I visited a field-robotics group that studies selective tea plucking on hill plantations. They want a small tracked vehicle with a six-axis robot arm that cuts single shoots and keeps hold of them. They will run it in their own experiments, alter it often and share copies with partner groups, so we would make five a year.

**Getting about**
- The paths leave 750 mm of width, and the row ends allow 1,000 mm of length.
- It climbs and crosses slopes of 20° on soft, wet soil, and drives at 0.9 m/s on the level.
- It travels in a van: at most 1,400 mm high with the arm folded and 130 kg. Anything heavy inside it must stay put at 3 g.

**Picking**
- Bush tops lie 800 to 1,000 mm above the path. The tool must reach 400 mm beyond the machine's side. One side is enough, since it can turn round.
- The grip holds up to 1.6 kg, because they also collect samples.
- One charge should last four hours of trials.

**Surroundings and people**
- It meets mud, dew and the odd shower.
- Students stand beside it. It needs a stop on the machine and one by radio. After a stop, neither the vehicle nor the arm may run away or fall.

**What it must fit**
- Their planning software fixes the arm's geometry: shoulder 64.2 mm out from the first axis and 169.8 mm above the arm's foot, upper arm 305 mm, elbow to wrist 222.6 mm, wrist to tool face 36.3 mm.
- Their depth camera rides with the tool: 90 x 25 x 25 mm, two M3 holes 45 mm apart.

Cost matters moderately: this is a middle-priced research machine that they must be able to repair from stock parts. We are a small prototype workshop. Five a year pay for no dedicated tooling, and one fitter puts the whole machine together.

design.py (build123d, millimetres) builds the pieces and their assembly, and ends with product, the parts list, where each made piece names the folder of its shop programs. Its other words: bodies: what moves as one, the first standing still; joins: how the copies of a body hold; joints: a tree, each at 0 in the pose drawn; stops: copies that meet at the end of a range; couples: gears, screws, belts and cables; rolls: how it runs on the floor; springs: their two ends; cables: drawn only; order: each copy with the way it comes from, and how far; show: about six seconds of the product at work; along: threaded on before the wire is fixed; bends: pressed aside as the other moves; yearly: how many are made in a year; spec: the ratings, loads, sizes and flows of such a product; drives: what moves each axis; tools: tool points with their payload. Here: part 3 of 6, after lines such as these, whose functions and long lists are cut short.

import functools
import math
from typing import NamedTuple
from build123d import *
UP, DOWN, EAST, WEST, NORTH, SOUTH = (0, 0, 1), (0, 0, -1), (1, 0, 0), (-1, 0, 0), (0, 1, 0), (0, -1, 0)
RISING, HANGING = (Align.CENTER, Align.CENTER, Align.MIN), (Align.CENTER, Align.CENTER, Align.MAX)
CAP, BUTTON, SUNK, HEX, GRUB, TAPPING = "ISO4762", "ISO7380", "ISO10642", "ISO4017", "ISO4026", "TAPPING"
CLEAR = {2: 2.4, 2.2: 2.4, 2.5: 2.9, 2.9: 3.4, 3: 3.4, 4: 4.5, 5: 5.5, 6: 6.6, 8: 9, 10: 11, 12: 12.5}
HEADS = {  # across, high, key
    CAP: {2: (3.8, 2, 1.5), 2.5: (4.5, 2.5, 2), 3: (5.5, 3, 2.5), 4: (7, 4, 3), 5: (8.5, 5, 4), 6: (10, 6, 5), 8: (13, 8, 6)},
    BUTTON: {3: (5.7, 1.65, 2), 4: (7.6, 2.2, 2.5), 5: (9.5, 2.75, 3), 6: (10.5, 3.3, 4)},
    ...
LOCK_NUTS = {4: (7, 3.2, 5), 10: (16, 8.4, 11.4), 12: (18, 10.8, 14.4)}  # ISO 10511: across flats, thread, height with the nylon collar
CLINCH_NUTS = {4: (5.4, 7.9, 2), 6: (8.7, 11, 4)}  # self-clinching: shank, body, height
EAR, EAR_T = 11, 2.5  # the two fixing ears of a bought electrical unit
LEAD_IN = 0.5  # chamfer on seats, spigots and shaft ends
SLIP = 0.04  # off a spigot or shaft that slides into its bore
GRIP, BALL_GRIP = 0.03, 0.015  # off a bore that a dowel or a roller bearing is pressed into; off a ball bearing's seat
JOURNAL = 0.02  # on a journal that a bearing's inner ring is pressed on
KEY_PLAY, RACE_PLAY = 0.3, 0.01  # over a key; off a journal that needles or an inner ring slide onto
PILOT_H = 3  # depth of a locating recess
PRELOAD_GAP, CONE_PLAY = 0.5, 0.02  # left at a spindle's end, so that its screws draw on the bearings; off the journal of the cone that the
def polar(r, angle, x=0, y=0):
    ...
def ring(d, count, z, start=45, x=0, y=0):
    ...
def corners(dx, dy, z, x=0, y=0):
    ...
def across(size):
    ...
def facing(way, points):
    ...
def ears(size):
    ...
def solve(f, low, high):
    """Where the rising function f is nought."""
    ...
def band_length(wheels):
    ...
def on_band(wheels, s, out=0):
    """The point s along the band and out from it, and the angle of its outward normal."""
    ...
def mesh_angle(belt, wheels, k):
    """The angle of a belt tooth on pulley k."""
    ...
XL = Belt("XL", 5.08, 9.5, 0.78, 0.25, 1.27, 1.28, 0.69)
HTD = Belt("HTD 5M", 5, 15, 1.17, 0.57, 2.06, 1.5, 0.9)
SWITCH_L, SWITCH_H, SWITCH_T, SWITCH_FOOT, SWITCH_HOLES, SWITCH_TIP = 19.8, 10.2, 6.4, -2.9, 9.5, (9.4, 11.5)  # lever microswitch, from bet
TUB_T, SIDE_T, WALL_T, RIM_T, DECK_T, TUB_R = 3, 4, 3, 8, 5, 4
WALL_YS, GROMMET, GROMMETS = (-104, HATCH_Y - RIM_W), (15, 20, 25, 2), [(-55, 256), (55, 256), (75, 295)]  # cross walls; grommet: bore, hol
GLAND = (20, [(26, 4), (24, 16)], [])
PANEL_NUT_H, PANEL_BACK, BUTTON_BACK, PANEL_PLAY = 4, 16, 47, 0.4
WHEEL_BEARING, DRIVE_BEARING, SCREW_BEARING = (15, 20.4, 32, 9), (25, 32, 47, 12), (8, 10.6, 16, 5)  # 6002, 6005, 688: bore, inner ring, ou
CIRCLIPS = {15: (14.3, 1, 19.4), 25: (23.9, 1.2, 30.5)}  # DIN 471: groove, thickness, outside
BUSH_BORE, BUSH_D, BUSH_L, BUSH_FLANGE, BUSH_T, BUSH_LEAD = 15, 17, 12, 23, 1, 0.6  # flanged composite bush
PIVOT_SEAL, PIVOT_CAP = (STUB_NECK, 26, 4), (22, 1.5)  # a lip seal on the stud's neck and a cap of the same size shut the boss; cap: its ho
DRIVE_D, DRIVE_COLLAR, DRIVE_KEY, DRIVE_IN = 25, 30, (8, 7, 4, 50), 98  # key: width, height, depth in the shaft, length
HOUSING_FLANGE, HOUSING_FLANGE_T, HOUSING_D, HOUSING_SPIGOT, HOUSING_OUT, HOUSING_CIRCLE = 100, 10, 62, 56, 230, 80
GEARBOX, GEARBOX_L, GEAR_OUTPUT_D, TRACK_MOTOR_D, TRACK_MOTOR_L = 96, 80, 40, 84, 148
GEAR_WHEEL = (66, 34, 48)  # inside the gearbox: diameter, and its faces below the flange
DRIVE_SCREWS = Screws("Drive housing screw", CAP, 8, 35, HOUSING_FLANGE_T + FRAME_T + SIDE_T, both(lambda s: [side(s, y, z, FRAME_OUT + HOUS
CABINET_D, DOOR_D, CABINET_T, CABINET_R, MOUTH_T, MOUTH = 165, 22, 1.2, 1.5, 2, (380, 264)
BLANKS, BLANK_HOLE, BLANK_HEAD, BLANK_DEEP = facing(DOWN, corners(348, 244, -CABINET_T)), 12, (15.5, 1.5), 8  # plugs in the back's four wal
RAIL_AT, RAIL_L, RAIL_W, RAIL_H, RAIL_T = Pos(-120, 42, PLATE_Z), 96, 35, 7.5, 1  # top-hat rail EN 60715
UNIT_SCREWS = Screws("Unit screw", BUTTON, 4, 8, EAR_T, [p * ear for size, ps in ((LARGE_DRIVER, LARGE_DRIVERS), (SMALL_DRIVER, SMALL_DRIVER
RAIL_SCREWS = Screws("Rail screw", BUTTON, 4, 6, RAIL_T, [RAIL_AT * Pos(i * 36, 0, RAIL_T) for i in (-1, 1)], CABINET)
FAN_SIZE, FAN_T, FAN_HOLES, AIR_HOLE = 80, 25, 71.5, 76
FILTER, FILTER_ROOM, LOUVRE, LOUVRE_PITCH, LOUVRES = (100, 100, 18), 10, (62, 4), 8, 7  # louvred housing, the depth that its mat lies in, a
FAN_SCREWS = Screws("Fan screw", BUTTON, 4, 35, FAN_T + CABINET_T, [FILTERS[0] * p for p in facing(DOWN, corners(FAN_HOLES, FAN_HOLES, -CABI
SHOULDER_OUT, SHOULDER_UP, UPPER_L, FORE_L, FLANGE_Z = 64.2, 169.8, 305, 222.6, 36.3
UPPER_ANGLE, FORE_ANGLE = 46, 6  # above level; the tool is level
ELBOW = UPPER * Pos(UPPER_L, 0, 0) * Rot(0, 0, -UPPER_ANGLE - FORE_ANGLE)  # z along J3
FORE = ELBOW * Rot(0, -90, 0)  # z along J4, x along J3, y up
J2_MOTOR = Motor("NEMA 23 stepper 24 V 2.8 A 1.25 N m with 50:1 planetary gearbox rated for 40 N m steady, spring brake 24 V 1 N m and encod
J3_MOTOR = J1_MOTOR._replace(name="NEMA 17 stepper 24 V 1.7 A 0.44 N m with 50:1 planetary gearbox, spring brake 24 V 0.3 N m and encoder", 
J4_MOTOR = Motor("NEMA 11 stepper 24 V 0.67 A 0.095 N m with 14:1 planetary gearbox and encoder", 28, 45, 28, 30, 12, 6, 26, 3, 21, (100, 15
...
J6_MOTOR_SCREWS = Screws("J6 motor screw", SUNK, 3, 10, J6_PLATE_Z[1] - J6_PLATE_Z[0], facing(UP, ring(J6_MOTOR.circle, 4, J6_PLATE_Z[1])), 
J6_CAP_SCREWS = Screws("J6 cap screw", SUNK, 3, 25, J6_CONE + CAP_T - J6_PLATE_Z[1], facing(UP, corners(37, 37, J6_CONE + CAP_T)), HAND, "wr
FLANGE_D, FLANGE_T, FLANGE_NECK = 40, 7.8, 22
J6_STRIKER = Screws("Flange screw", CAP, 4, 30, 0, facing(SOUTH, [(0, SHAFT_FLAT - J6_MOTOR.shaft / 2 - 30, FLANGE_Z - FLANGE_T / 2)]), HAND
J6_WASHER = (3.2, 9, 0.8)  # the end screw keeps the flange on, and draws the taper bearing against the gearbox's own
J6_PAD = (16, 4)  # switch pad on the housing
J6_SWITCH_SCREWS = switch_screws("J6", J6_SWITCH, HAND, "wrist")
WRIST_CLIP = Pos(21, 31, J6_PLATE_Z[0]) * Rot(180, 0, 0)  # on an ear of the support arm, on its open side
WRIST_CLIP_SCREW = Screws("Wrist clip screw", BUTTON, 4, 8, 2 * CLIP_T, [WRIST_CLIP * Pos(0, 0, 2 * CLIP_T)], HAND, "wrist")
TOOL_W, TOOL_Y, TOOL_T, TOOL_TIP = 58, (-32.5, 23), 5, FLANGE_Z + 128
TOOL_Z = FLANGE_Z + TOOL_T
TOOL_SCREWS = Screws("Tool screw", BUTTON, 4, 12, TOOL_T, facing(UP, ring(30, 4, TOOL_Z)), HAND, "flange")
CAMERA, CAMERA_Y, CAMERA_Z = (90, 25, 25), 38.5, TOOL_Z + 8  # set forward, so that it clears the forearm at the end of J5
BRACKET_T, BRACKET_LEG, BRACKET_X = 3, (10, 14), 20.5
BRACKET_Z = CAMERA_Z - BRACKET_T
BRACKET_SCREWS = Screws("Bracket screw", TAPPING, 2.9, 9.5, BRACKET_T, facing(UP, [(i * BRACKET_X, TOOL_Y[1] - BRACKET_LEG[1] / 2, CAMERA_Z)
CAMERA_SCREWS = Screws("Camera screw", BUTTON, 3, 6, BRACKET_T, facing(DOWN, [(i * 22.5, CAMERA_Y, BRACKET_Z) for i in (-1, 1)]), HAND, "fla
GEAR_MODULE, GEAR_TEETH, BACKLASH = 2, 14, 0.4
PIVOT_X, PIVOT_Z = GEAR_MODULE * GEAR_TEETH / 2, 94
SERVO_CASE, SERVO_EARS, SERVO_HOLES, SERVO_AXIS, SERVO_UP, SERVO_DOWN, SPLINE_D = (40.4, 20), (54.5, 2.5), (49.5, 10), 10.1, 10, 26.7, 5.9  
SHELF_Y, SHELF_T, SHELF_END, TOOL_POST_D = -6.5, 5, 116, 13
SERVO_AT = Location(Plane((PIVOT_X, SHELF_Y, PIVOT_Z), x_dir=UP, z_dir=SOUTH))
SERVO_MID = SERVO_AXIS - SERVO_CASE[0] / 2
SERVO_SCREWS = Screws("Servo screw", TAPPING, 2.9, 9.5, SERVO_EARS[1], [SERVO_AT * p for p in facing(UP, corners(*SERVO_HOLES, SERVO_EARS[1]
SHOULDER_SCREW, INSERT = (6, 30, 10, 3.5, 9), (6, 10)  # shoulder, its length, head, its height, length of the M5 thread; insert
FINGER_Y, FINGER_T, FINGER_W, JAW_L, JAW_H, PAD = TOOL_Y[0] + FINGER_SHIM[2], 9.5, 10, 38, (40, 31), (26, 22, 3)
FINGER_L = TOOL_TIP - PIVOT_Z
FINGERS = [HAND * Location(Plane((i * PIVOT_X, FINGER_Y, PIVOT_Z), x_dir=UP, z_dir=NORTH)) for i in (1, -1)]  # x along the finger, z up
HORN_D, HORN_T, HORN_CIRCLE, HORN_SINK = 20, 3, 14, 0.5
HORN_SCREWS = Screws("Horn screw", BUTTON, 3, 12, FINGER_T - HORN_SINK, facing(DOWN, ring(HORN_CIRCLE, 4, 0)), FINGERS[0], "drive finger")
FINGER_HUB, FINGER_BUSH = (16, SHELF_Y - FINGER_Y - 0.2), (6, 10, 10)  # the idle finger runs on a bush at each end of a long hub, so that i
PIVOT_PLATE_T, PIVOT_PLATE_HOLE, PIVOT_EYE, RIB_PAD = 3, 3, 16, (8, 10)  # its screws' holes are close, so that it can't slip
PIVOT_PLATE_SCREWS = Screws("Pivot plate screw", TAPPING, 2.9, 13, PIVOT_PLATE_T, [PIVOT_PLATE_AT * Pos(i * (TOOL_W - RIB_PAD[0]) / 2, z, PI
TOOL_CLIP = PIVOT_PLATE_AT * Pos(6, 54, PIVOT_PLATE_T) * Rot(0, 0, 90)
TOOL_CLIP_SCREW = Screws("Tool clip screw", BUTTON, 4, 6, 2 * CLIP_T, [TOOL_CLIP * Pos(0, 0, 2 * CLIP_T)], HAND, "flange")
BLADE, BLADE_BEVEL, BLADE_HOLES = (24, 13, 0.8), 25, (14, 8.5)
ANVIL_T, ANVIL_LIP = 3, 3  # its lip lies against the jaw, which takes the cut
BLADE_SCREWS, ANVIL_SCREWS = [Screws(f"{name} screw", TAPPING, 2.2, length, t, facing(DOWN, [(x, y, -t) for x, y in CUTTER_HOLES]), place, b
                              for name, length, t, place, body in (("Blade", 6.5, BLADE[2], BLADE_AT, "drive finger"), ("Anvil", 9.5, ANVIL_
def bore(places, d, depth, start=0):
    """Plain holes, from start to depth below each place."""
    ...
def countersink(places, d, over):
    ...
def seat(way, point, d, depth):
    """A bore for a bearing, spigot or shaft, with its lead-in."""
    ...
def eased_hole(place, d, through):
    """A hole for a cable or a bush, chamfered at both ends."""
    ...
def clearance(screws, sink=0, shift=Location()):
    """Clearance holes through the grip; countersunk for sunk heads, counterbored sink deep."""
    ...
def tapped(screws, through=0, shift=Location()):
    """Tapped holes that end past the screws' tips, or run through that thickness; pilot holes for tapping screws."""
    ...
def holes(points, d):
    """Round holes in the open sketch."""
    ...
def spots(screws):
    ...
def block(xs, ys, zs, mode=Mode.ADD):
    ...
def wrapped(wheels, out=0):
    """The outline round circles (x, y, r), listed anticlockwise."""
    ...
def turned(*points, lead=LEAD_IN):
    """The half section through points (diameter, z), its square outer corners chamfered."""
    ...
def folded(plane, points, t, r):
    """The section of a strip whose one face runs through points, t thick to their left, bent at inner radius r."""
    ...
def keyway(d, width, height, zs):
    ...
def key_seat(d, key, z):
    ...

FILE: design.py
def make_tension_ring():
    low, hole = J2_CONES[0] - RING_T, RING_HOLE
    with BuildPart() as disc:
        revolve(turned((hole, low), (RING_D, low), (RING_D, J2_CONES[0]), (hole, J2_CONES[0])), Axis.Z)
        keyway(hole, MOTOR_KEYS[J2_MOTOR.shaft][0], MOTOR_KEYS[J2_MOTOR.shaft][1], (low, J2_CONES[0]))  # lets the gearbox key pass
        clearance(RING_SCREWS)
    return disc.part

# ================================================================ upper arm and J3: x along the arm

J2_STRIKER = (*polar(J2_STRIKER_R, J2_STRIKER_ANGLE - UPPER_ANGLE), UPPER_Z[0])


def cover_outline(inset=0):
    y = UPPER_W / 2
    near, far = max(COVER_CORNER, inset + 2), max(UPPER_CORNER, inset + 2)
    return wrapped([(COVER_START + near, y - near, near), (COVER_START + near, near - y, near), (UPPER_END - far, far - y, far), (UPPER_END - far, y - far, far)], -inset)


def make_upper_arm():
    with BuildPart() as arm:
        with BuildSketch(Plane.XY.offset(UPPER_Z[0])) as outline:
            Circle(UPPER_EYE)
            Rectangle(COVER_START + COVER_CORNER, 2 * UPPER_EYE - 8, align=(Align.MIN, Align.CENTER))
            add(cover_outline())
            fillet([v for v in outline.vertices() if abs(abs(v.Y) - UPPER_EYE + 4) < 0.01], 8)
            holes([(0, 0)], J2_MOTOR.shaft)
            with Locations((J3_MOTOR_X, 0)):
                SlotOverall(J3_MOTOR.gear_d + 7, J3_MOTOR.gear_d + 1, mode=Mode.SUBTRACT)
        extrude(amount=UPPER_Z[1] - UPPER_Z[0])
        for x, y in LEAD_HOLES:
            eased_hole(Pos(x, y, UPPER_Z[1]), LEAD_HOLE_D, UPPER_Z[1] - UPPER_Z[0])
        seat(DOWN, (0, 0, UPPER_Z[0]), J2_PILOT_D, PILOT_H)
        seat(DOWN, (UPPER_L, 0, UPPER_Z[0]), CUP_SPIGOT, UPPER_Z[1] - UPPER_Z[0])
        bore(facing(DOWN, [J2_STRIKER]), STRIKER_D - GRIP, UPPER_Z[1] - UPPER_Z[0])
        bore([Pos(*REST_PIN_AT, UPPER_Z[1])], REST_PIN[0] - GRIP, UPPER_Z[1] - UPPER_Z[0])
        clearance(UPPER_SCREWS)
        clearance(CUP_SCREWS)
        for screws in (COVER_SCREWS, J3_MOUNT_SCREWS):
            tapped(screws, UPPER_Z[1] - UPPER_Z[0])
        tapped(J3_SWITCH_SCREWS)
    return arm.part


def cover_room(inset):
    """The hollow of spacer and cover, between their screw bosses."""
    with BuildSketch() as room:
        add(cover_outline(inset))
        with Locations(*[(p.X, p.Y + math.copysign(3, p.Y)) for p in spots(COVER_SCREWS)]):
            SlotCenterToCenter(6, COVER_BOSS, rotation=90, mode=Mode.SUBTRACT)
    return room.sketch


def along_arm(x, y, z):
    """A sketch plane across spacer and cover; its x runs toward the cover's face."""
    return Plane(ON_BED * Location(Plane((x, y, z), x_dir=UP, z_dir=EAST)))


def loom_inlet():
    """Spacer and cover grip the loom between them."""
    with BuildSketch(along_arm(*LOOM_IN)) as inlet:
        Circle((LOOM_D - LOOM_SQUEEZE) / 2)
    return inlet.sketch


def hub_room(out=0):
    """Round the J3 pinion's hub, wherever its motor is slid to."""
    with BuildSketch() as room:
        with Locations((J3_MOTOR_X, 0)):
            SlotCenterToCenter(MOUNT_SLOT_L - MOUNT_SCREW_PITCH - J3_MOUNT_SCREWS.d, J3_HUB[0] + 2 * (HUB_PLAY + out))
    return room.sketch


def make_cover_spacer():
    with BuildPart() as spacer:
        with BuildSketch(Plane(ON_BED).offset(UPPER_Z[1])):
            add(cover_outline())
            add(cover_room(PRINT_WALL), mode=Mode.SUBTRACT)
        extrude(amount=SPACER_TOP - UPPER_Z[1])
        with BuildSketch(Plane(ON_BED).offset(SPACER_TOP)):
            add(cover_outline())
            Rectangle(2 * LOOM_SHELF[0], 2 * UPPER_W, mode=Mode.SUBTRACT)
            add(hub_room(), mode=Mode.SUBTRACT)
            holes([(UPPER_L, 0)], J3_HUB[0] + 2 * HUB_PLAY)
            holes(LEAD_HOLES[1:], LEAD_HOLE_D)
        extrude(amount=-LOOM_SHELF[1])
        clearance(COVER_SCREWS, shift=ON_BED)
        extrude(loom_inlet(), amount=PRINT_WALL + 2, mode=Mode.SUBTRACT)
    return spacer.part


def make_arm_cover():
    shoulder, skin = COVER_TOP - COVER_CHAMFER, 2.4
    with BuildPart() as cover:
        for z, inset in ((SPACER_TOP, 0), (shoulder, 0), (COVER_TOP, COVER_CHAMFER)):
            with BuildSketch(Plane(ON_BED).offset(z)):
                add(cover_outline(inset))
        loft(ruled=True)
        with BuildPart(mode=Mode.SUBTRACT):
            for z, inset in ((SPACER_TOP, PRINT_WALL), (shoulder - 1, PRINT_WALL), (COVER_TOP - skin, COVER_CHAMFER + 1.6)):
                with BuildSketch(Plane(ON_BED).offset(z)):
                    add(cover_outline(inset))
            loft(ruled=True)
            with BuildSketch(Plane(ON_BED).offset(SPACER_TOP)):
                add(cover_room(1))
                add(hub_room(FENCE_T), mode=Mode.SUBTRACT)
                with Locations(*[(x, y - PRINT_WALL) for x, y in SADDLES]):
                    Rectangle(*SADDLE_SIZE, mode=Mode.SUBTRACT)
                add(hub_room())
            extrude(amount=COVER_TOP - SPACER_TOP, mode=Mode.INTERSECT)
        with BuildSketch(*[along_arm(x, y, SPACER_TOP - LOOM_SQUEEZE) for x, y in SADDLES]):
            SlotOverall(2 * BRANCH_D, BRANCH_D)
        extrude(amount=SADDLE_SIZE[0] / 2, both=True, mode=Mode.SUBTRACT)
        clearance(COVER_SCREWS, COVER_TOP - SPACER_TOP, ON_BED)
        with BuildSketch(Plane(ON_BED).offset(shoulder + 1.5)):  # the counterbores' feather edges are left off
            with Locations(*[(p.X, p.Y + math.copysign(3, p.Y)) for p in spots(COVER_SCREWS)]):
                Rectangle(HEADS[CAP][COVER_SCREWS.d][0] + 1, 6)
        extrude(amount=COVER_CHAMFER, mode=Mode.SUBTRACT)
        extrude(loom_inlet(), amount=COVER_CORNER, mode=Mode.SUBTRACT)
        with BuildSketch(Plane(ON_BED * Location(Plane(LOOM_ON, x_dir=EAST, z_dir=NORTH)))):  # where the loom leaves for the elbow, aslant
            RectangleRounded(*LOOM_NOTCH, 3)
            Rectangle(*LOOM_NOTCH, align=(Align.CENTER, Align.MIN))
        extrude(amount=COVER_CHAMFER + 2, mode=Mode.SUBTRACT)
    return cover.part


def make_elbow_cup():
    spigot, hole, seat_d = CUP_SPIGOT - SLIP, J3_THRUST[0] + 3, J3_BEARING.outer - GRIP
    with BuildPart() as cup:
        revolve(turned((hole, CUP_Z), (CUP_D, CUP_Z), (CUP_D, UPPER_Z[0]), (spigot, UPPER_Z[0]), (spigot, UPPER_Z[1]), (seat_d, UPPER_Z[1]), (seat_d, CUP_SEAT_Z), (hole, CUP_SEAT_Z)), Axis.Z)
        tapped(CUP_SCREWS, shift=Pos(-UPPER_L, 0))
    return cup.part


def make_j3_spindle():
    face, pilot, step, end = J4_SIZE[0] / 2, J3_PILOT_D - SLIP, J3_THRUST[0] - 0.1, J3_END_D - SLIP
    top, neck, d = J3_PULLEY_TOP - 1, J3_CONE - 1, J3_BEARING.bore - CONE_PLAY
    with BuildPart() as spindle:
        revolve(turned((0, face - PILOT_H + 0.5), (pilot, face - PILOT_H + 0.5), (pilot, face), (J3_FLANGE_D, face), (J3_FLANGE_D, J3_FLANGE_Z), (step, J3_FLANGE_Z), (step, CUP_Z + 3),
                       (d, CUP_Z + 3), (d, neck), (end, neck), (end, top), (0, top)), Axis.Z)
        extrude(key_seat(J3_END_D, J3_KEY, J3_PULLEY_Z + 11), amount=J3_END_D, mode=Mode.SUBTRACT)
        clearance(J3_SPINDLE_SCREWS, 4.5)
        tapped(J3_END_SCREW)
    return spindle.part


def make_spindle_retainer():
    hole = J3_END_D + 0.2
    with BuildPart() as retainer:
        revolve(turned((hole, J3_CONE), (RETAINER_D, J3_CONE), (RETAINER_D, J3_PULLEY_Z), (hole, J3_PULLEY_Z)), Axis.Z)
    return retainer.part


# ================================================================ elbow and forearm: z along J4

FROM_ELBOW = FORE.inverse() * ELBOW
J3_STRIKER_AT = Pos(*J3_STRIKER, UPPER_Z[0] - 2 - J3_STRIKER_L)


def make_j4_housing():
    with BuildPart() as housing:
        with BuildSketch():
            RectangleRounded(*J4_SIZE[:2], J4_CORNER)
            holes([(0, 0)], J4_NEEDLE[1] - GRIP)  # one bore for both needle bearings, so that they run in line
        extrude(amount=J4_HALF, both=True)
        seat(EAST, (J4_SIZE[0] / 2, 0, 0), J3_PILOT_D, PILOT_H)
        bore([FROM_ELBOW * J3_STRIKER_AT], STRIKER_D - GRIP, 0, -J3_STRIKER_L)
        tapped(J3_SPINDLE_SCREWS, shift=FROM_ELBOW)
        tapped(J4_MOUNT_SCREWS)
    return housing.part


def make_j4_motor_mount():
    half = J4_SIZE[0] / 2
    with BuildPart() as mount:
        with BuildSketch(Plane.XY.offset(J4_MOUNT_Z)):
            add(wrapped([(0, J4_MOTOR_Y, J4_BOSS[0] / 2), (4 - half, 23, 4), (4 - half, -23, 4), (-4, J4_MOUNT_Y + 10, 10), (half - 4, -23, 4), (*ELBOW_POST_AT, EAR_R)]))
            holes([(0, 0)], J4_MOUNT_HOLE)
            holes([ELBOW_POST_AT], ELBOW_CLIP_SCREW.d)
            with Locations(*[(p.X, p.Y) for p in spots(J4_MOUNT_SCREWS)]):
                SlotCenterToCenter(J4_ADJUST, CLEAR[J4_MOUNT_SCREWS.d], rotation=90, mode=Mode.SUBTRACT)
        extrude(amount=MOUNT_T)
        with Locations((0, J4_MOTOR_Y, J4_MOUNT_Z)):
            Cylinder(J4_BOSS[0] / 2, J4_SET_BACK, align=HANGING)
        seat(UP, (0, J4_MOTOR_Y, -J4_HALF), J4_BOSS[1], J4_SET_BACK)
        seat(UP, (0, J4_MOTOR_Y, -J4_HALF - J4_SET_BACK), J4_MOTOR.pilot, MOUNT_T)
        clearance(J4_MOTOR_SCREWS)
        tapped(J4_SWITCH_SCREWS, MOUNT_T)
    return mount.part


def make_forearm_shaft():
    d = SHAFT_D - RACE_PLAY
    with BuildPart() as shaft:
        revolve(turned((SHAFT_BORE, SHAFT_Z[0]), (d, SHAFT_Z[0]), (d, SHAFT_Z[1]), (SHAFT_BORE, SHAFT_Z[1])), Axis.Z)
        for p in spots(SHAFT_SCREWS):
            block((SCREW_FLAT[0], d), across(d), [p.Z + z for z in across(SCREW_FLAT[1])], Mode.SUBTRACT)
    return shaft.part


def set_screw_hole(k, face):
    bore([SHAFT_SCREWS.places[k]], SHAFT_SCREWS.d, SHAFT_SCREWS.length + 1, SHAFT_SCREWS.places[k].position.X - face)


def make_j5_motor_mount():
    with BuildPart() as mount:
        with BuildSketch(Plane.XY.offset(J5_MOUNT_Z[0])):
            RectangleRounded(J5_MOUNT_W, J5_MOUNT_W, J4_CORNER)
        extrude(amount=J5_MOUNT_Z[1] - J5_MOUNT_Z[0])
        seat(UP, (0, 0, J5_MOUNT_Z[1]), SHAFT_D + SLIP, J5_MOUNT_Z[1] - SHAFT_Z[0])
        seat(DOWN, (0, 0, J5_MOUNT_Z[0]), J5_MOTOR.pilot, SHAFT_Z[0] - J5_MOUNT_Z[0])
        clearance(J5_MOTOR_SCREWS, J5_MOUNT_Z[1] - J5_MOUNT_Z[0] - J5_MOTOR_GRIP)
        set_screw_hole(0, J5_MOUNT_W / 2)
    return mount.part


def sideways(x):
    """A sketch plane on the forearm's side: its x runs forward, its y up, and it faces away from the upper arm."""
    return Plane((x, 0, 0), x_dir=UP, z_dir=WEST)


def make_j5_housing():
    with BuildPart() as housing:
        block(J5_X, across(J5_H), J5_Z)
        with BuildSketch(sideways(POCKET_X)):
            with Locations((sum(POCKET_Z) / 2, 0)):
                RectangleRounded(POCKET_Z[1] - POCKET_Z[0], POCKET_H, POCKET_R)
        extrude(amount=POCKET_X - J5_X[0], mode=Mode.SUBTRACT)
        with BuildSketch(sideways(J5_X[0] + LANE_DEEP)):
            with Locations(*[(sum(LANE_Z) / 2, y) for _, y in RODS]):
                RectangleRounded(LANE_Z[1] - LANE_Z[0], LANE_W, LANE_R)
        extrude(amount=LANE_DEEP, mode=Mode.SUBTRACT)
        with BuildSketch(sideways(CHANNEL_X)):
            add(wrapped([(IDLER_AT, 0, CHANNEL_H / 2), (FORE_L, 0, CHANNEL_H / 2)]))
            with Locations((CARRIER_MID, 0)):
                Rectangle(J5_Z[1] - CARRIER_MID, BACKING_ROOM, align=Align.MIN)
        extrude(amount=CHANNEL_X - J5_X[0], mode=Mode.SUBTRACT)
        with BuildSketch(sideways(J5_X[1])):
            with Locations((PANEL_Z, 0)):
                RectangleRounded(PANEL_SIZE[1], PANEL_SIZE[0], 6)
        extrude(amount=PANEL_DEEP, mode=Mode.SUBTRACT)
        seat(DOWN, (0, 0, J5_Z[0]), SHAFT_SEAT_D, SHAFT_Z[1] - J5_Z[0])
        seat(UP, (0, 0, J5_Z[1]), SCREW_BEARING[2] - BALL_GRIP, SCREW_BEARING[3])
        bore([Pos(0, 0, J5_Z[1])], 12.5, J5_Z[1] - J5_Z[0])
        bore([Pos(*p, J5_Z[1]) for p in RODS], ROD_D, J5_Z[1] - J5_Z[0])
        countersink([Pos(*p, J5_Z[1]) for p in RODS], ROD_D, ROD_D + 2 * LEAD_IN)
        bore(ROD_SCREWS.places, CLEAR[ROD_SCREWS.d], -1, -ROD_SCREWS.length)
        bore(ROD_SCREWS.places, ROD_SCREWS.d, ROD_SCREWS.length + ROD_D / 2, -1)
        tapped(SIDE_SCREWS)
        tapped(FORE_CLIP_SCREW, (J5_H - POCKET_H) / 2)
        set_screw_hole(1, J5_X[1])
    return housing.part


def make_carrier():
    with BuildPart() as carrier:
        with BuildSketch():
            add(wrapped([(0, 0, CARRIER_R), *[(*p, BARREL_D / 2) for p in RODS[::-1]]]))
            with Locations((CLAMP_X[0], BELT_BACK)):
                Rectangle(ROD_X - CLAMP_X[0], ROD_Y + BARREL_D / 2 - BELT_BACK, align=Align.MIN)
            holes([(0, 0)], NUT_BARREL[0] + 0.2)
        extrude(amount=CARRIER_T / 2, both=True)
        with Locations(*RODS):
            Cylinder(BARREL_D / 2, BARREL_BACK, align=HANGING)
        block(CLAMP_X, BACKING_Y, (0, BACKING_END))
        block(CLAMP_X, LEDGE_Y, LEDGE_Z)
        block((CLAMP_X[0], ROD_X), LEDGE_Y, (LEDGE_Z[0], CARRIER_T / 2))
        bore([Pos(*p, CARRIER_T / 2) for p in RODS], LINEAR_BUSH[1] + BOND, CARRIER_T / 2 + BARREL_BACK)
        tapped(NUT_SCREWS, CARRIER_T)
        clearance(BELT_SCREWS, LEDGE_Y[1] - LEDGE_Y[0] - LEDGE_GRIP)
    return carrier.part


def make_belt_clamp():
    with BuildPart() as clamp:
        block(CLAMP_X, (LEDGE_Y[1], BELT_TIPS + RIB_H), CLAMP_Z)
        for k in range(1, RIBS):
            block(CLAMP_X, (BELT_TIPS, BELT_BACK), [CLAMPED_TOOTH + k * XL.pitch + z for z in across(RIB_GAP)], Mode.SUBTRACT)
        tapped(BELT_SCREWS)
    return clamp.part


def make_side_plate():
    y, boss = J5_H / 2 - 1, J5_X[0] - J5_NEEDLE[2]
    with BuildPart() as plate:
        with BuildSketch(sideways(J5_X[0])):
            add(wrapped([(FORE_L, 0, WRIST_R), (GUARD_Z[1], y - 19, 20), (J5_Z[0] + 1, y, 1), (J5_Z[0] + 1, -y, 1), (GUARD_Z[1], 19 - y, 20)]))
            with Locations((IDLER_AT, 0)):
                SlotCenterToCenter(IDLER_SLOT, CLEAR[IDLER_SCREW.d], mode=Mode.SUBTRACT)
        extrude(amount=SIDE_PLATE_T)
        eased_hole(facing(WEST, [(SIDE_X, 0, SWITCH_LEAD_Z)])[0], 5, SIDE_PLATE_T)
        with BuildSketch(sideways(SIDE_X)):
            with Locations((FORE_L, 0)):
                Circle(WRIST_BOSS / 2)
        extrude(amount=SIDE_X - boss)
        with BuildSketch(sideways(J5_X[0])):
            with Locations((IDLER_AT, 0)):
                SlotCenterToCenter(IDLER_SLOT, IDLER_FOOT[0] + IDLER_PLAY)
        extrude(amount=IDLER_FOOT[1], mode=Mode.SUBTRACT)
        clearance(DRAW_SCREW)
        seat(WEST, (boss, 0, FORE_L), J5_NEEDLE[1] - GRIP, J5_NEEDLE[2])
        clearance(SIDE_SCREWS)
        clearance(GUARD_SCREWS)
        tapped(J5_SWITCH_SCREWS)
    return plate.part


def make_idler_pin():
    d, length, (foot, thick), shift = IDLER_PIN[0] - 0.05, IDLER_PIN[1], IDLER_FOOT, J5_IDLER_AT.inverse() * FORE
    with BuildPart() as pin:
        revolve(turned((0, -thick), (foot, -thick), (foot, 0), (d, 0), (d, length), (0, length), lead=0.3), Axis.Z)
        tapped(IDLER_SCREW, shift=shift)
        tapped(DRAW_SCREW, foot / 2 - 1, shift)
    return pin.part


def make_side_cover():
    with BuildPart() as cover:
        block((J5_X[0], GUARD_X), across(GUARD_H), GUARD_Z)
        chamfer(cover.edges().filter_by(Axis.Z).group_by(Axis.X)[-1], 3)
        block((J5_X[0], CHANNEL_X), across(CHANNEL_H + 1), GUARD_Z, Mode.SUBTRACT)
        block((J5_X[0], CHANNEL_X), (0, BACKING_ROOM), (GUARD_Z[0], CARRIER_HOME + BACKING_END + 2), Mode.SUBTRACT)
        tapped(GUARD_SCREWS)
    return cover.part


# ================================================================ wrist: z along J6


def make_support_arm():
    with BuildPart() as arm:
        with BuildSketch(Plane.XY.offset(J6_PLATE_Z[0])) as outline:
            with Locations(((LEG_X[0] + J6_W / 2) / 2, 0)):
                RectangleRounded(J6_W / 2 - LEG_X[0], J6_W, J6_CORNER)
            add(wrapped([(J6_W / 2 - EAR_R, 0, EAR_R), (WRIST_CLIP.position.X, WRIST_CLIP.position.Y, EAR_R)]))
            fillet(outline.vertices().sort_by_distance((WRIST_CLIP.position.X - EAR_R, J6_W / 2, 0))[0], EAR_R)
        extrude(amount=J6_PLATE_Z[1] - J6_PLATE_Z[0])
        with BuildSketch(sideways(LEG_X[1])):
            Circle(LEG_R)
            Rectangle(2 * LEG_R, 2 * LEG_R, align=(Align.MIN, Align.CENTER), mode=Mode.SUBTRACT)
            Rectangle(J6_PLATE_Z[0], 2 * LEG_R, align=(Align.MIN, Align.CENTER))
        extrude(amount=LEG_X[1] - LEG_X[0])
        bore([Pos(0, 0, J6_PLATE_Z[1])], J6_MOTOR.pilot, J6_PLATE_Z[1] - J6_PLATE_Z[0])
        bore(DOWELS, STRIKER_D - GRIP, 1, -6)
        clearance(J6_MOTOR_SCREWS)
        tapped(J6_CAP_SCREWS, J6_PLATE_Z[1] - J6_PLATE_Z[0])
        tapped(WRIST_CLIP_SCREW, J6_PLATE_Z[1] - J6_PLATE_Z[0])
        tapped(POST_SCREW, LEG_X[1] - LEG_X[0])
    return arm.part


def make_bearing_post():
    head, d, end, hole = POST_HEAD[1], J5_NEEDLE[0] - RACE_PLAY, POST_END_D - SLIP, CLEAR[POST_SCREW.d]
    tip, sunk = POST_L_IN + J5_WHEEL_W - 0.5, HEADS[SUNK][POST_SCREW.d][0]
    with BuildPart() as post:
        revolve(turned((sunk, -head), (POST_HEAD[0], -head), (POST_HEAD[0], 0), (d, 0), (d, POST_JOURNAL), (end, POST_JOURNAL), (end, tip), (hole, tip), (hole, (sunk - hole) / 2 - head)), Axis.Z)
    return post.part


def make_j6_housing():
    with BuildPart() as housing:
        with BuildSketch(Plane.XY.offset(J6_PLATE_Z[1])) as outline:
            RectangleRounded(J6_W, J6_W, J6_CORNER)
            Trapezoid(J6_PAD[0] + 2 * (J6_W / 2 + J6_PAD[1]) / 3, J6_W / 2 + J6_PAD[1], math.degrees(math.atan(3)), align=(Align.CENTER, Align.MIN))
            fillet([v for v in outline.vertices() if abs(v.Y - J6_W / 2) < 0.01 and abs(v.X) < J6_PAD[0]], 4)
            holes([(0, 0)], J6_BEARING.outer - 6)
        extrude(amount=J6_CONE - J6_PLATE_Z[1])
        seat(UP, (0, 0, J6_CONE), J6_BEARING.outer - GRIP, J6_BEARING.width)
        bore(J6_CAP_SCREWS.places, CLEAR[J6_CAP_SCREWS.d], J6_CAP_SCREWS.grip)
        tapped(J6_SWITCH_SCREWS)
    return housing.part


def make_j6_cap():
    with BuildPart() as cap:
        with BuildSketch(Plane.XY.offset(J6_CONE)):
            RectangleRounded(J6_W, J6_W, J6_CORNER)
        extrude(amount=CAP_T)
        with BuildSketch(Plane.XY.offset(J6_CONE)):
            Circle(J6_BEARING.outer / 2 - 0.1)
        extrude(amount=J6_BEARING.cup - J6_BEARING.width)
        bore([Pos(0, 0, J6_CONE + CAP_T)], J6_BEARING.outer - 5, 2 * CAP_T)
        clearance(J6_CAP_SCREWS)
    return cap.part


def make_tool_flange():
    low, disc, d = J6_SEAT_Z + 1, FLANGE_Z - FLANGE_T, J6_BEARING.bore + JOURNAL
    with BuildPart() as flange:
        revolve(turned((J6_MOTOR.shaft, low), (d, low), (d, J6_CONE), (FLANGE_NECK, J6_CONE), (FLANGE_NECK, disc), (FLANGE_D, disc), (FLANGE_D, FLANGE_Z), (J6_MOTOR.shaft, FLANGE_Z)), Axis.Z)
        tapped(TOOL_SCREWS, FLANGE_T)
        tapped(J6_STRIKER, J6_STRIKER.length + 0.5)
    return flange.part


# ================================================================ plucking tool, its mechanism

IDLE_PIVOT = facing(SOUTH, [(-PIVOT_X, SHELF_Y, PIVOT_Z)])[0]


def make_tool_body():
    with BuildPart() as body:
        block(across(TOOL_W), TOOL_Y, (FLANGE_Z, TOOL_Z))
        for i in (-1, 1):  # pads for the camera's bracket
            block((i * (BRACKET_X - BRACKET_LEG[0] / 2), i * TOOL_W / 2), (TOOL_Y[1] - BRACKET_LEG[1], TOOL_Y[1]), (TOOL_Z, BRACKET_Z))
        block(across(TOOL_W), (SHELF_Y, SHELF_Y + SHELF_T), (TOOL_Z, SHELF_END))
        for x in (-TOOL_W / 2 + PRINT_WALL, TOOL_W / 2):  # ribs
            with BuildSketch(sideways(x)):
                Polygon((TOOL_Z, SHELF_Y), (SHELF_END, SHELF_Y), (SHELF_END, 8), (SHELF_END - 18, 21), (TOOL_Z, 21), align=None)
                Polygon((TOOL_Z, SHELF_Y), (TOOL_Z, TOOL_Y[0]), (PIVOT_Z - 22, TOOL_Y[0]), (PIVOT_Z - 16, SHELF_Y - 10), (SHELF_END, SHELF_Y - 10), (SHELF_END, SHELF_Y), align=None)
            extrude(amount=PRINT_WALL)
        for p in spots(PIVOT_PLATE_SCREWS):
            block([p.X + x for x in across(RIB_PAD[0])], (TOOL_Y[0], SHELF_Y), [p.Z + z for z in across(RIB_PAD[1])])
        with Locations(IDLE_PIVOT):
            Cylinder(TOOL_POST_D / 2, INSERT[1] + 2, align=HANGING)
        with Locations(SERVO_AT * Pos(SERVO_MID, 0)):
            Box(SERVO_CASE[0] + 0.6, SERVO_CASE[1] + 0.6, SHELF_T, align=HANGING, mode=Mode.SUBTRACT)
        bore([IDLE_PIVOT], INSERT[0], INSERT[1] + 2)
        tapped(SERVO_SCREWS, SHELF_T)
        tapped(BRACKET_SCREWS)
        tapped(PIVOT_PLATE_SCREWS)
        clearance(TOOL_SCREWS)
        bore([Pos(0, 0, TOOL_Z)], J6_WASHER[1] + 2, TOOL_T)
    return body.part

def make_pivot_plate():
    """It leaves the servo's horn and its screws free."""
    rear, front, near = ((p.X, p.Z) for p in spots(PIVOT_PLATE_SCREWS))
    clip, r = (TOOL_CLIP.position.X, TOOL_CLIP.position.Z), RIB_PAD[1] / 2
    with BuildPart() as plate:
        with BuildSketch():
            add(wrapped([(*rear, r), (*near, r), (-PIVOT_X, PIVOT_Z, PIVOT_EYE / 2), (*front, r)]))
            holes([rear, front, near], PIVOT_PLATE_HOLE)
            holes([(-PIVOT_X, PIVOT_Z)], SHOULDER_SCREW[0])
            holes([clip], TOOL_CLIP_SCREW.d)
        extrude(amount=PIVOT_PLATE_T)
    return plate.part


def make_camera_bracket():
    with BuildPart() as bracket:
        with BuildSketch(Plane.XY.offset(BRACKET_Z)):
            with Locations((0, TOOL_Y[1])):
                RectangleRounded(TOOL_W, CAMERA_Y + 8 - TOOL_Y[1], 2, align=(Align.CENTER, Align.MIN))
            with Locations(*[(p.X, p.Y) for p in spots(BRACKET_SCREWS)]):
                Rectangle(*BRACKET_LEG)
            holes(spots(BRACKET_SCREWS) + spots(CAMERA_SCREWS), CLEAR[CAMERA_SCREWS.d])
        extrude(amount=BRACKET_T)
    return bracket.part


def gear_outline(phase):
    r = GEAR_MODULE * GEAR_TEETH / 2
    base, root, tip = r * math.cos(math.radians(20)), r - 1.25 * GEAR_MODULE, r + GEAR_MODULE

    def half(at):
        roll = math.acos(min(base / at, 1))
        return math.degrees((math.pi * GEAR_MODULE - BACKLASH) / (4 * r) + math.tan(math.radians(20)) - math.radians(20) - math.tan(roll) + roll)

    with BuildSketch() as gear:
        with BuildLine():
            for k in range(GEAR_TEETH):
                a, step = phase + 360 * k / GEAR_TEETH, 360 / GEAR_TEETH
                for j in (-1, 1):
                    Line(polar(root, a + j * half(base)), polar(base, a + j * half(base)))
                    Spline(*[polar(at, a + j * half(at)) for at in (base, (base + r) / 2, r, (r + tip) / 2, tip)])
                Line(polar(tip, a - half(tip)), polar(tip, a + half(tip)))
                Line(polar(root, a + half(base)), polar(root, a + step - half(base)))
        make_face()
    return gear.sketch


def finger(i, phase, screws):
    """A gear with an arm and a jaw; i is +1 for the finger on the servo, whose jaw faces -y."""
    face, root = -i * (PIVOT_X - PAD[2]), FINGER_L - JAW_L
    back = face + i * FINGER_W
    with BuildPart() as lever:
        with BuildSketch():
            add(gear_outline(phase))
            add(wrapped([(0, 0, FINGER_W / 2), (root + FINGER_W, (face + back) / 2, FINGER_W / 2 - 0.5)]))
        extrude(amount=FINGER_T)
        with BuildSketch(Plane.XZ.offset(-max(face, back))):
            Polygon((root, 0), (FINGER_L, 0), (FINGER_L, JAW_H[1]), (root + 4, JAW_H[0]), (root, JAW_H[0] - 4), align=None)
        extrude(amount=FINGER_W)
        tapped(screws, shift=FINGERS[i < 0].inverse() * screws.frame)
    return lever.part


def make_drive_finger():
    with BuildPart() as lever:
        add(finger(1, -90, BLADE_SCREWS))
        bore([Pos(0, 0, FINGER_T)], HORN_D + 0.4, HORN_SINK)
        clearance(HORN_SCREWS)
    return lever.part


def make_idle_finger():
    """Its teeth are turned by their play, so that the driving flanks touch when the blade meets the anvil."""
    with BuildPart() as lever:
        add(finger(-1, 90 + 180 / GEAR_TEETH - math.degrees(0.45 * BACKLASH / PIVOT_X), ANVIL_SCREWS))
        Cylinder(FINGER_HUB[0] / 2, FINGER_HUB[1], align=RISING)
        bore([Pos(0, 0, FINGER_HUB[1])], FINGER_BUSH[1] - GRIP, FINGER_HUB[1])
    return lever.part


def make_blade():
    """Its edge runs along x at y = 0, in the upper face; it is fitted with that face away from the finger, so that the edge meets the middle of the anvil."""
    length, width, t = BLADE
    with BuildPart() as blade:
        with BuildSketch(Plane.YZ):
            Polygon((0, 0), (t / math.tan(math.radians(BLADE_BEVEL)), -t), (width, -t), (width, 0), align=None)
        extrude(amount=length / 2, both=True)
        clearance(BLADE_SCREWS)
    return blade.part


def make_anvil():
    with BuildPart() as anvil:
        block(across(BLADE[0]), (0, BLADE[1]), (-ANVIL_T, 0))
        block(across(BLADE[0]), (0, PAD[2]), (0, ANVIL_LIP))
        clearance(ANVIL_SCREWS)
    return anvil.part


def make_pad():
    with BuildPart() as pad:
        with BuildSketch():
            RectangleRounded(*PAD[:2], 2)
        extrude(amount=PAD[2])
    return pad.part


# ================================================================ bought parts


@functools.cache
def make_screw(kind, d, length):
    head, high, key = HEADS[kind][d]
    tip = [(0, -length), (0.8 * d, -length), (d, 0.1 * d - length)]
    crown = {CAP: [(d, 0), (head, 0), (head, 0.9 * high), (head - 0.2 * high, high), (0, high)], SUNK: [(d, -high), (head, 0), (0, 0)], HEX: [(d, 0), (0, 0)], GRUB: [(d, 0), (0, 0)]}
    dome = [(d, 0), (head, 0), (head, 0.2 * high), (0.82 * head, 0.65 * high), (0.5 * head, high), (0, high)]
    with BuildPart() as screw:
        revolve(turned(*tip, *crown.get(kind, dome), lead=0), Axis.Z)
        with BuildSketch(Plane.XY.offset(0 if kind in (SUNK, HEX) else high)):
            RegularPolygon((key or head) / 2, 6, major_radius=False)
        extrude(amount=high if kind == HEX else -0.4 * d, mode=Mode.ADD if kind == HEX else Mode.SUBTRACT)
    return screw.part


def fitted(screws):
    return [screws.frame * place * make_screw(screws.kind, screws.d, screws.length) for place in screws.places]


@functools.cache
def make_nut(d, flats, high, low=0):
    with BuildPart() as nut:
        with BuildSketch(Plane.XY.offset(low)):
            RegularPolygon(flats / 2, 6, major_radius=False)
            holes([(0, 0)], d)
        extrude(amount=high)
    return nut.part


@functools.cache
def make_lock_nut(d):
    flats, thread, high = LOCK_NUTS[d]
    with BuildPart() as nut:
        add(make_nut(d, flats, thread))
        revolve(turned((d, thread), (0.94 * flats, thread), (0.94 * flats, high - 0.07 * flats), (0.8 * flats, high), (d, high), lead=0), Axis.Z)
    return nut.part


def make_clinch_nut(d):
    shank, body, high = CLINCH_NUTS[d]
    return make_stepped((d, -0.9), (shank, -0.9), (shank, 0), (body, 0), (body, high), (d, high))


def make_grommet():
    hole, neck, flange, lip = GROMMET
    with BuildPart() as grommet:
        with Locations((0, 0, lip / 2), (0, 0, -WALL_T - lip / 2)):
            Cylinder(flange / 2, lip)
        fillet(grommet.edges(), 0.4 * lip)
        Cylinder(neck / 2, WALL_T, align=HANGING)
        bore([Pos(0, 0, lip)], hole, WALL_T + 2 * lip)
        fillet(grommet.edges().filter_by(GeomType.CIRCLE).filter_by(lambda e: abs(2 * e.radius - hole) < 0.01), 0.2 * lip)
    return grommet.part


def make_shim(shaft, d, t):
    with BuildPart() as shim:
        with BuildSketch():
            Circle(d / 2)
            Circle(shaft / 2 + 0.03, mode=Mode.SUBTRACT)  # the hole runs a little over the shaft
        extrude(amount=t)
    return shim.part


def make_pivot_cap():
    (hollow, floor), (_, d, high) = PIVOT_CAP, PIVOT_SEAL
    with BuildPart() as cap:
        revolve(turned((hollow, 0), (d, 0), (d, high), (0, high), (0, high - floor), (hollow, high - floor)), Axis.Z)
    return cap.part


def make_bush():
    """Rolled from strip; its flange seats on z = 0."""
    with BuildPart() as bush:
        Cylinder(BUSH_D / 2, BUSH_L - BUSH_T, align=HANGING)
        chamfer(bush.edges().filter_by(GeomType.CIRCLE).sort_by(Axis.Z)[0], BUSH_LEAD, BUSH_LEAD * math.tan(math.radians(20)), reference=bush.faces().filter_by(GeomType.CYLINDER)[0])
        Cylinder(BUSH_FLANGE / 2, BUSH_T, align=RISING)
        bore([Pos(0, 0, BUSH_T)], BUSH_BORE, BUSH_L)
        fillet(bush.edges().filter_by(GeomType.CIRCLE).group_by(Axis.Z)[-1].sort_by(SortBy.RADIUS)[0], 0.9 * BUSH_T)
        block(across(0.24), (-BUSH_FLANGE, 0), (-BUSH_L, BUSH_L), Mode.SUBTRACT)  # its joint
    return bush.part


@functools.cache
def make_sleeve(hole, d, length, low=0):
    """A washer, spacer, seal, bush, needle bearing or bearing ring; without a hole, a pin."""
    with BuildPart() as sleeve:
        revolve(turned((hole, low), (d, low), (d, low + length), (hole, low + length), lead=0.2), Axis.Z)
    return sleeve.part


@functools.cache
def make_stepped(*points):
    with BuildPart() as part:
        revolve(turned(*points, lead=0), Axis.Z)
    return part.part


def make_inner_ring(bearing):
    return make_sleeve(bearing[0], bearing[1], bearing[3])


def make_outer_ring(bearing):
    return make_sleeve(bearing[1] + 0.1, bearing[2], bearing[3])


def roller_cone(b):
    """The rollers' lean and their own taper, how far their middle lies from the apex, and the apex's height."""
    r, angle = (b.bore + b.outer) / 4, math.radians(b.angle)
    lean = solve(lambda a: b.roller * math.sin(a) - 2 * r * math.tan(angle - a), 0, angle)
    return lean, angle - lean, r / math.sin(lean), b.width - 0.53 * b.cone - r / math.tan(lean)


@functools.cache
def make_cup(b):
    """The outer ring of a taper bearing; its back lies on z = 0."""
    apex, slope = roller_cone(b)[3], math.tan(math.radians(b.angle))
    with BuildPart() as cup:
        Cylinder(b.outer / 2, b.cup, align=RISING)
        fillet(cup.edges().filter_by(GeomType.CIRCLE).sort_by(Axis.Z)[0], 1)
        Cone(0.04 - apex * slope, 0.04 + (b.cup - apex) * slope, b.cup, align=RISING, mode=Mode.SUBTRACT)
    return cup.part


@functools.cache
def make_cone(b):
    """The inner ring with its rollers and cage; its back lies on z = width."""
    lean, half, reach, apex = roller_cone(b)
    long, low, high, rib = 0.68 * b.cone, b.width - 0.87 * b.cone, b.width - 0.19 * b.cone, 0.12 * b.roller
    r_low, r_high = ((z - apex) * math.tan(lean - half) + 0.05 for z in (low, high))
    cage, flare = (b.bore + b.outer) / 4 + 0.2 * b.roller, 0.41 * b.cone * math.tan(lean)
    with BuildPart() as cone:
        with Locations((0, 0, (low + high) / 2)):
            Cone(cage - flare, cage + flare, 0.82 * b.cone)
            Cone(cage - flare - rib, cage + flare - rib, 0.82 * b.cone, mode=Mode.SUBTRACT)
        with Locations(*[Rot(0, 0, 360 * k / b.rollers) * Pos(0, 0, apex) * Rot(0, math.degrees(lean), 0) * Pos(0, 0, reach) for k in range(b.rollers)]):
            Cone((reach - long / 2) * math.tan(half), (reach + long / 2) * math.tan(half), long)
        with BuildSketch(Plane.XZ):
            Polygon((b.bore / 2, b.width - b.cone), (r_low + rib, b.width - b.cone), (r_low + rib, low), (r_low, low), (r_high, high),
                    (r_high + 0.35 * b.roller, high), (r_high + 0.35 * b.roller, b.width), (b.bore / 2, b.width), align=None)
        revolve(axis=Axis.Z)
        fillet(cone.edges().filter_by(GeomType.CIRCLE).group_by(Axis.Z)[-1].sort_by(SortBy.RADIUS)[0], 1)
    return cone.part


@functools.cache
def make_circlip(shaft):
    groove, t, outside = CIRCLIPS[shaft]
    with BuildPart() as clip:
        with BuildSketch():
            Circle(outside / 2)
            holes([(0, 0)], groove)
            Rectangle(shaft / 5, outside, align=(Align.CENTER, Align.MAX), mode=Mode.SUBTRACT)
        extrude(amount=t)
    return clip.part


@functools.cache
def make_key(d, key):
    with BuildPart() as feather:
        extrude(key_seat(d, key, 0), amount=key[1])
    return feather.part


def make_belt(belt, wheels):
    teeth = round(band_length(wheels) / belt.pitch)
    tooth = [(-belt.root, 0), (-belt.tip, belt.depth), (belt.tip, belt.depth), (belt.root, 0)]
    with BuildPart() as band:
        with BuildSketch():
            add(wrapped(wheels, belt.back))
            Polygon(*[on_band(wheels, k * belt.pitch + s, -belt.land - deep)[:2] for k in range(teeth) for s, deep in tooth], align=None, mode=Mode.SUBTRACT)
        extrude(amount=belt.width / 2, both=True)
    return band.part


def pulley(belt, teeth, face, hole, phase, hub=None, flanges=False):
    """Its teeth are centred on z = 0; hub: diameter and length, negative below."""
    r = teeth * belt.pitch / math.tau - belt.land - 0.02
    rim, flange = PULLEY_FLANGE
    with BuildPart() as wheel:
        with BuildSketch():
            Circle(r)
            with PolarLocations(r, teeth, phase):
                Polygon((0.2, belt.root + 0.25), (-belt.depth - 0.2, belt.tip), (-belt.depth - 0.2, -belt.tip), (0.2, -belt.root - 0.25), align=None, mode=Mode.SUBTRACT)
        extrude(amount=face / 2, both=True)
        if flanges:
            with Locations((0, 0, -face / 2), (0, 0, face / 2 - flange)):
                Cylinder(r + rim, flange, align=RISING)
        if hub:
            with Locations((0, 0, math.copysign(face / 2, hub[1]) + hub[1] / 2)):
                Cylinder(hub[0] / 2, abs(hub[1]))
        Cylinder(hole / 2, 4 * face, mode=Mode.SUBTRACT)
    return wheel.part


def pinion(belt, teeth, face, motor, phase, hub, screw):
    with BuildPart() as wheel:
        add(pulley(belt, teeth, face, motor.shaft, phase, hub, True))
        if motor.shaft in MOTOR_KEYS:
            keyway(motor.shaft, MOTOR_KEYS[motor.shaft][0], MOTOR_KEYS[motor.shaft][1] + 0.2, across(4 * face))
        bore(screw.places, screw.d, screw.length + 1, -1)
    return wheel.part


def make_j1_pulley():
    with BuildPart() as wheel:
        add(pulley(XL, J1_TEETH[0], PULLEY_FACE, J1_PILOT_D, mesh_angle(XL, J1_WHEELS, 0)))
        clearance(J1_PULLEY_SCREWS, shift=J1_BELT_AT.inverse())
    return wheel.part


def make_j3_pulley():
    with BuildPart() as wheel:
        add(pulley(HTD, J3_TEETH[1], J3_FACE, J3_END_D, mesh_angle(HTD, J3_WHEELS, 1) + UPPER_ANGLE + FORE_ANGLE, J3_HUB, True))
        keyway(J3_END_D, J3_KEY[0], J3_KEY[1] - J3_KEY[2] + KEY_PLAY, across(4 * J3_FACE))
    return wheel.part


def make_timing_hub():
    with BuildPart() as wheel:
        add(pulley(XL, J4_TEETH[0], PULLEY_FACE, SHAFT_D, mesh_angle(XL, J4_WHEELS, 0) + 90, (J4_COLLAR_D, -J5_Z[0] - J4_END_PLAY - J4_BELT_Z - PULLEY_FACE / 2)))
        tapped(J4_STRIKER, J4_COLLAR_D / 4, Pos(0, 0, -J4_BELT_Z))
        bore([Pos(0, 0, -J4_BELT_Z) * SHAFT_SCREWS.places[2]], SHAFT_SCREWS.d, SHAFT_SCREWS.length + 1)
    return wheel.part


def make_wrist_wheel():
    with BuildPart() as wheel:
        add(pulley(XL, J5_TEETH[0], J5_WHEEL_W, POST_END_D, mesh_angle(XL, J5_WHEELS, 0) - FORE_ANGLE))
        hole, slot = [(0, (J5_BELT_AT.inverse() * p).position.Y) for p in DOWELS]
        with BuildSketch():
            with Locations(hole):
                Circle(STRIKER_D / 2)
            with Locations(slot):
                SlotCenterToCenter(DOWEL_SLOT, STRIKER_D, rotation=90)
        extrude(amount=J5_WHEEL_W / 2, both=True, mode=Mode.SUBTRACT)
    return wheel.part


def motor_holes(m):
    return [Pos(p) for p in ring(m.circle, 4, 0)] if m.screw else []


def make_gearbox(m):
    with BuildPart() as case:
        revolve(turned((m.shaft + 0.1, MOTOR_PILOT_H), (m.pilot - SLIP, MOTOR_PILOT_H), (m.pilot - SLIP, 0), (m.gear_d, 0), (m.gear_d, -m.gear_l), (0, -m.gear_l), (0, -11),
                       (m.shaft + 7, -11), (m.shaft + 7, -6.9), (m.shaft + 0.1, -6.9)), Axis.Z)
        if m.screw:
            bore(motor_holes(m), m.screw, 7)
    return case.part


def sockets(m):
    """Where the motor's and the encoder's keyed sockets stand."""
    back = -m.gear_l - m.length
    return [Rot(0, 0, m.lead) * Pos(w / 2, 0, z) * Rot(0, 90, 0) for w, z in ((m.frame, back + 5), (ENCODER_W, back - ENCODER_L / 2))]


def lead_socket(place):
    with Locations(place):
        Box(*LEAD_SOCKET, align=RISING)
    with Locations(place * Pos(LEAD_SOCKET[0] / 2, 0)):
        Box(1, 3, LEAD_SOCKET[2], align=RISING)  # its key


def make_stepper(m):
    with BuildPart() as motor:
        with BuildSketch(Plane.XY.offset(-m.gear_l)) as outline:
            Rectangle(m.frame, m.frame)
            chamfer(outline.vertices(), m.frame / 12)
        extrude(amount=-m.length)
        lead_socket(sockets(m)[0])
        if not m.gear_l:
            Cylinder((m.pilot - SLIP) / 2, MOTOR_PILOT_H, align=RISING)
            bore([Pos(0, 0, MOTOR_PILOT_H)], m.shaft + 0.1, 10 + MOTOR_PILOT_H)
            bore(motor_holes(m), m.screw, 5)
    return motor.part


def make_encoder(m):
    with BuildPart() as encoder:
        with BuildSketch(Plane.XY.offset(-m.gear_l - m.length)):
            RectangleRounded(ENCODER_W, ENCODER_W, 6)
        extrude(amount=-ENCODER_L)
        lead_socket(sockets(m)[1])
    return encoder.part


def make_output(m):
    """The shaft as sold, with its key or flat toward +x."""
    with BuildPart() as shaft:
        carrier = [(m.shaft + 6, -10.9), (m.shaft + 6, -7), (m.shaft, -7)] if m.gear_l else [(m.shaft, -10)]
        revolve(turned((0, carrier[0][1]), *carrier, (m.shaft, m.reach), (0, m.reach), lead=0.3), Axis.Z)
        if m.gear_l and m.shaft in MOTOR_KEYS:
            width, height, length = MOTOR_KEYS[m.shaft]
            extrude(key_seat(m.shaft, (width, 0, 1, length), m.reach - 2 - length / 2), amount=height + 1)
        elif m.gear_l:
            block((m.shaft / 2 - SHAFT_FLAT, m.shaft), across(m.shaft), (6, m.reach), Mode.SUBTRACT)
        if m.end_tap:
            bore([Pos(0, 0, m.reach)], *m.end_tap)
    return shaft.part


def make_lead_nut():
    low = -CARRIER_T / 2
    with BuildPart() as nut:
        revolve(turned((J5_MOTOR.shaft, low - NUT_FLANGE[1]), (NUT_FLANGE[0], low - NUT_FLANGE[1]), (NUT_FLANGE[0], low), (NUT_BARREL[0], low), (NUT_BARREL[0], low + NUT_BARREL[1]), (J5_MOTOR.shaft, low + NUT_BARREL[1]), lead=0), Axis.Z)
        bore(NUT_SCREWS.places, CLEAR[NUT_SCREWS.d], NUT_FLANGE[1])
    return nut.part


def make_switch():
    with BuildPart() as switch:
        block(across(SWITCH_L), (SWITCH_FOOT, SWITCH_FOOT + SWITCH_H), (0, SWITCH_T))
        with Locations(*[(x, SWITCH_FOOT, SWITCH_T / 2) for x in (-8, 0.8, 8)]):
            Box(0.6, 3.5, 3, align=(Align.CENTER, Align.MAX, Align.CENTER))  # solder tags
        bore([Pos(i * SWITCH_HOLES / 2, 0, SWITCH_T) for i in (-1, 1)], CLEAR[2], SWITCH_T)
        add(make_lever(), mode=Mode.SUBTRACT)
    return switch.part


def make_lever(tip=SWITCH_TIP[0], push=0):
    top, high = SWITCH_FOOT + SWITCH_H, SWITCH_TIP[1] - push
    with BuildPart() as lever:
        with BuildSketch(Plane.XY.offset(SWITCH_T / 2)):
            Polygon((-9, top - 5), (-8.6, top - 5), (-8.6, top + 0.5), (tip, high - 0.4), (tip, high), (-9, top + 0.8), align=None)
        extrude(amount=1.8, both=True)
    return lever.part


def make_track_gearmotor():
    """Right-angle gearbox on z = 0, output along z; the motor and its brake lie along x."""
    with BuildPart() as case:
        with BuildSketch():
            RectangleRounded(GEARBOX, GEARBOX, 10)
        extrude(amount=-GEARBOX_L)
        with BuildSketch(Plane.YZ.offset(GEARBOX / 2)):
            with Locations((0, -TRACK_MOTOR_D / 2 - 2)):
                Circle(TRACK_MOTOR_D / 2)
        extrude(amount=TRACK_MOTOR_L)
        bore([Pos()], GEAR_OUTPUT_D + 0.1, GEARBOX_L - 6)
        bore([Pos()], GEAR_WHEEL[0] + 1, GEAR_WHEEL[2] + 0.1, GEAR_WHEEL[1] - 0.1)
        bore([Pos(p) for p in ring(HOUSING_CIRCLE, 4, 0)], DRIVE_SCREWS.d, 16)
    return case.part


def make_gearmotor_output():
    with BuildPart() as hub:
        add(make_sleeve(DRIVE_D, GEAR_OUTPUT_D, GEARBOX_L - 6, 6 - GEARBOX_L))
        add(make_sleeve(DRIVE_D + 10, GEAR_WHEEL[0], GEAR_WHEEL[2] - GEAR_WHEEL[1], -GEAR_WHEEL[2]))
        keyway(DRIVE_D, DRIVE_KEY[0], DRIVE_KEY[1] - DRIVE_KEY[2] + KEY_PLAY, (-GEARBOX_L, 0))
    return hub.part


def make_case(size, r=3, points=(), d=0, depth=8):
    """A bought unit's case on z = 0, with tapped holes in that face."""
    with BuildPart() as case:
        with BuildSketch():
            RectangleRounded(*size[:2], r)
        extrude(amount=size[2])
        if points:
            bore(facing(DOWN, points), d, depth)
    return case.part


@functools.cache
def make_eared_case(size):
    with BuildPart() as unit:
        add(make_case(size, 2))
        block(across(size[0]), across(size[1] + 2 * EAR), (0, EAR_T))
        bore(ears(size), CLEAR[UNIT_SCREWS.d], EAR_T)
    return unit.part


@functools.cache
def make_plate_unit(size):
    """A case with a plug-in terminal strip on its face."""
    with BuildPart() as unit:
        add(make_eared_case(size))
        block((-5, 5), across(0.8 * size[1]), (size[2], size[2] + 9))
    return unit.part


def make_rail():
    y = RAIL_W / 2 - 5
    with BuildPart() as rail:
        extrude(folded(Plane.YZ, [(-RAIL_W / 2, RAIL_H - RAIL_T), (-y - RAIL_T, RAIL_H - RAIL_T), (-y - RAIL_T, 0), (y + RAIL_T, 0), (y + RAIL_T, RAIL_H - RAIL_T), (RAIL_W / 2, RAIL_H - RAIL_T)], RAIL_T, 0.4), amount=RAIL_L / 2, both=True)
        clearance(RAIL_SCREWS, shift=RAIL_AT.inverse())
    return rail.part


def make_converter(size):
    with BuildPart() as unit:
        with Locations((0, 0, RAIL_H - 3.5)):
            add(make_case(size, 2))
        block(across(size[0]), across(RAIL_W), (RAIL_H - RAIL_T, RAIL_H), Mode.SUBTRACT)
        block(across(size[0]), across(RAIL_W - 4), (0, RAIL_H), Mode.SUBTRACT)
    return unit.part


def make_fan():
    with BuildPart() as fan:
        add(make_case((FAN_SIZE, FAN_SIZE, FAN_T), 4, corners(FAN_HOLES, FAN_HOLES, 0), CLEAR[FAN_SCREWS.d], FAN_T))
        bore([Pos(0, 0, FAN_T)], AIR_HOLE, FAN_T)
        Cylinder(16, FAN_T, align=RISING)
        with PolarLocations(0, 4, 45):
            Box(FAN_SIZE / 2, 3, 2, align=(Align.MIN, Align.CENTER, Align.MIN))
        with Locations(*[Rot(0, 0, 360 * k / 7) * Pos(25, 0, FAN_T / 2 + 1) * Rot(40, 0, 0) for k in range(7)]):
            Box(22, 18, 1)
    return fan.part


def make_air_filter():
    """Its louvres fall outward; the mat behind them isn't drawn"""
    with BuildPart() as housing:
        add(make_case(FILTER, 4, corners(FAN_HOLES, FAN_HOLES, 0), FAN_SCREWS.d, FILTER_ROOM))
        chamfer(housing.edges().group_by(Axis.Z)[-1], 3)
        bore(facing(DOWN, [(0, 0, 0)]), AIR_HOLE, FILTER_ROOM)
        with BuildSketch(Plane.YZ):
            with Locations((0, (FILTER_ROOM + FILTER[2]) / 2)):
                with GridLocations(LOUVRE_PITCH, 0, LOUVRES, 1):
                    Rectangle(2 * (FILTER[2] - FILTER_ROOM), LOUVRE[1], rotation=-45)
        extrude(amount=LOUVRE[0] / 2, both=True, mode=Mode.SUBTRACT)
    return housing.part


def make_blanking_plug():
    """Its six fingers spring out behind the wall."""
    head, high = BLANK_HEAD
    neck, barb = BLANK_HOLE - 0.1, BLANK_HOLE + 0.7
    with BuildPart() as plug:
        add(make_stepped((0, high), (head - 2, high), (head, high / 2), (head, 0), (neck, 0), (neck, -CABINET_T), (barb, -CABINET_T - 0.4), (neck - 1, -BLANK_DEEP), (neck - 2.2, -BLANK_DEEP), (neck - 2.2, 0), (0, 0)))
        with Locations((0, 0, -0.8)):
            with PolarLocations(BLANK_HOLE / 2, 6):
                Box(BLANK_HOLE / 2, 1.5, BLANK_DEEP, align=HANGING, mode=Mode.SUBTRACT)
    return plug.part


def staircase(steps, start=0):
    points = []
    for d, high in steps:
        points += [(d, start), (d, start + high)]
        start += high
    return points, start


SPIGOT = (14, 10)  # where a plug enters its socket


def make_panel_part(part, back=PANEL_BACK):
    """A socket, switch or gland that seats on a panel at z = 0."""
    thread, steps, plug = part
    points, top = staircase(steps)
    mouth = [(SPIGOT[0], top), (SPIGOT[0], top - SPIGOT[1]), (0, top - SPIGOT[1]), (0, -back)] if plug else [(0, top), (0, -back)]
    with BuildPart() as body:
        revolve(turned((thread, -back), (thread, 0), *points, *(mouth if part != GLAND else [(LOOM_D - 1, top), (LOOM_D - 1, -back)]), lead=1), Axis.Z)
    return body.part


def make_plug(part):
    low = staircase(part[1])[1]
    points, top = staircase(part[2], low)
    with BuildPart() as plug:
        revolve(turned((0, low - SPIGOT[1]), (SPIGOT[0], low - SPIGOT[1]), (SPIGOT[0], low), *points, (0, top), lead=1.5), Axis.Z)
    return plug.part


def make_panel_nut(part, panel):
    return make_nut(part[0], part[0] + 6, PANEL_NUT_H, -panel - PANEL_NUT_H)


def clip_ring(d):
    return 0, -CLIP_REACH - d / 2, CLIP_T + d / 2
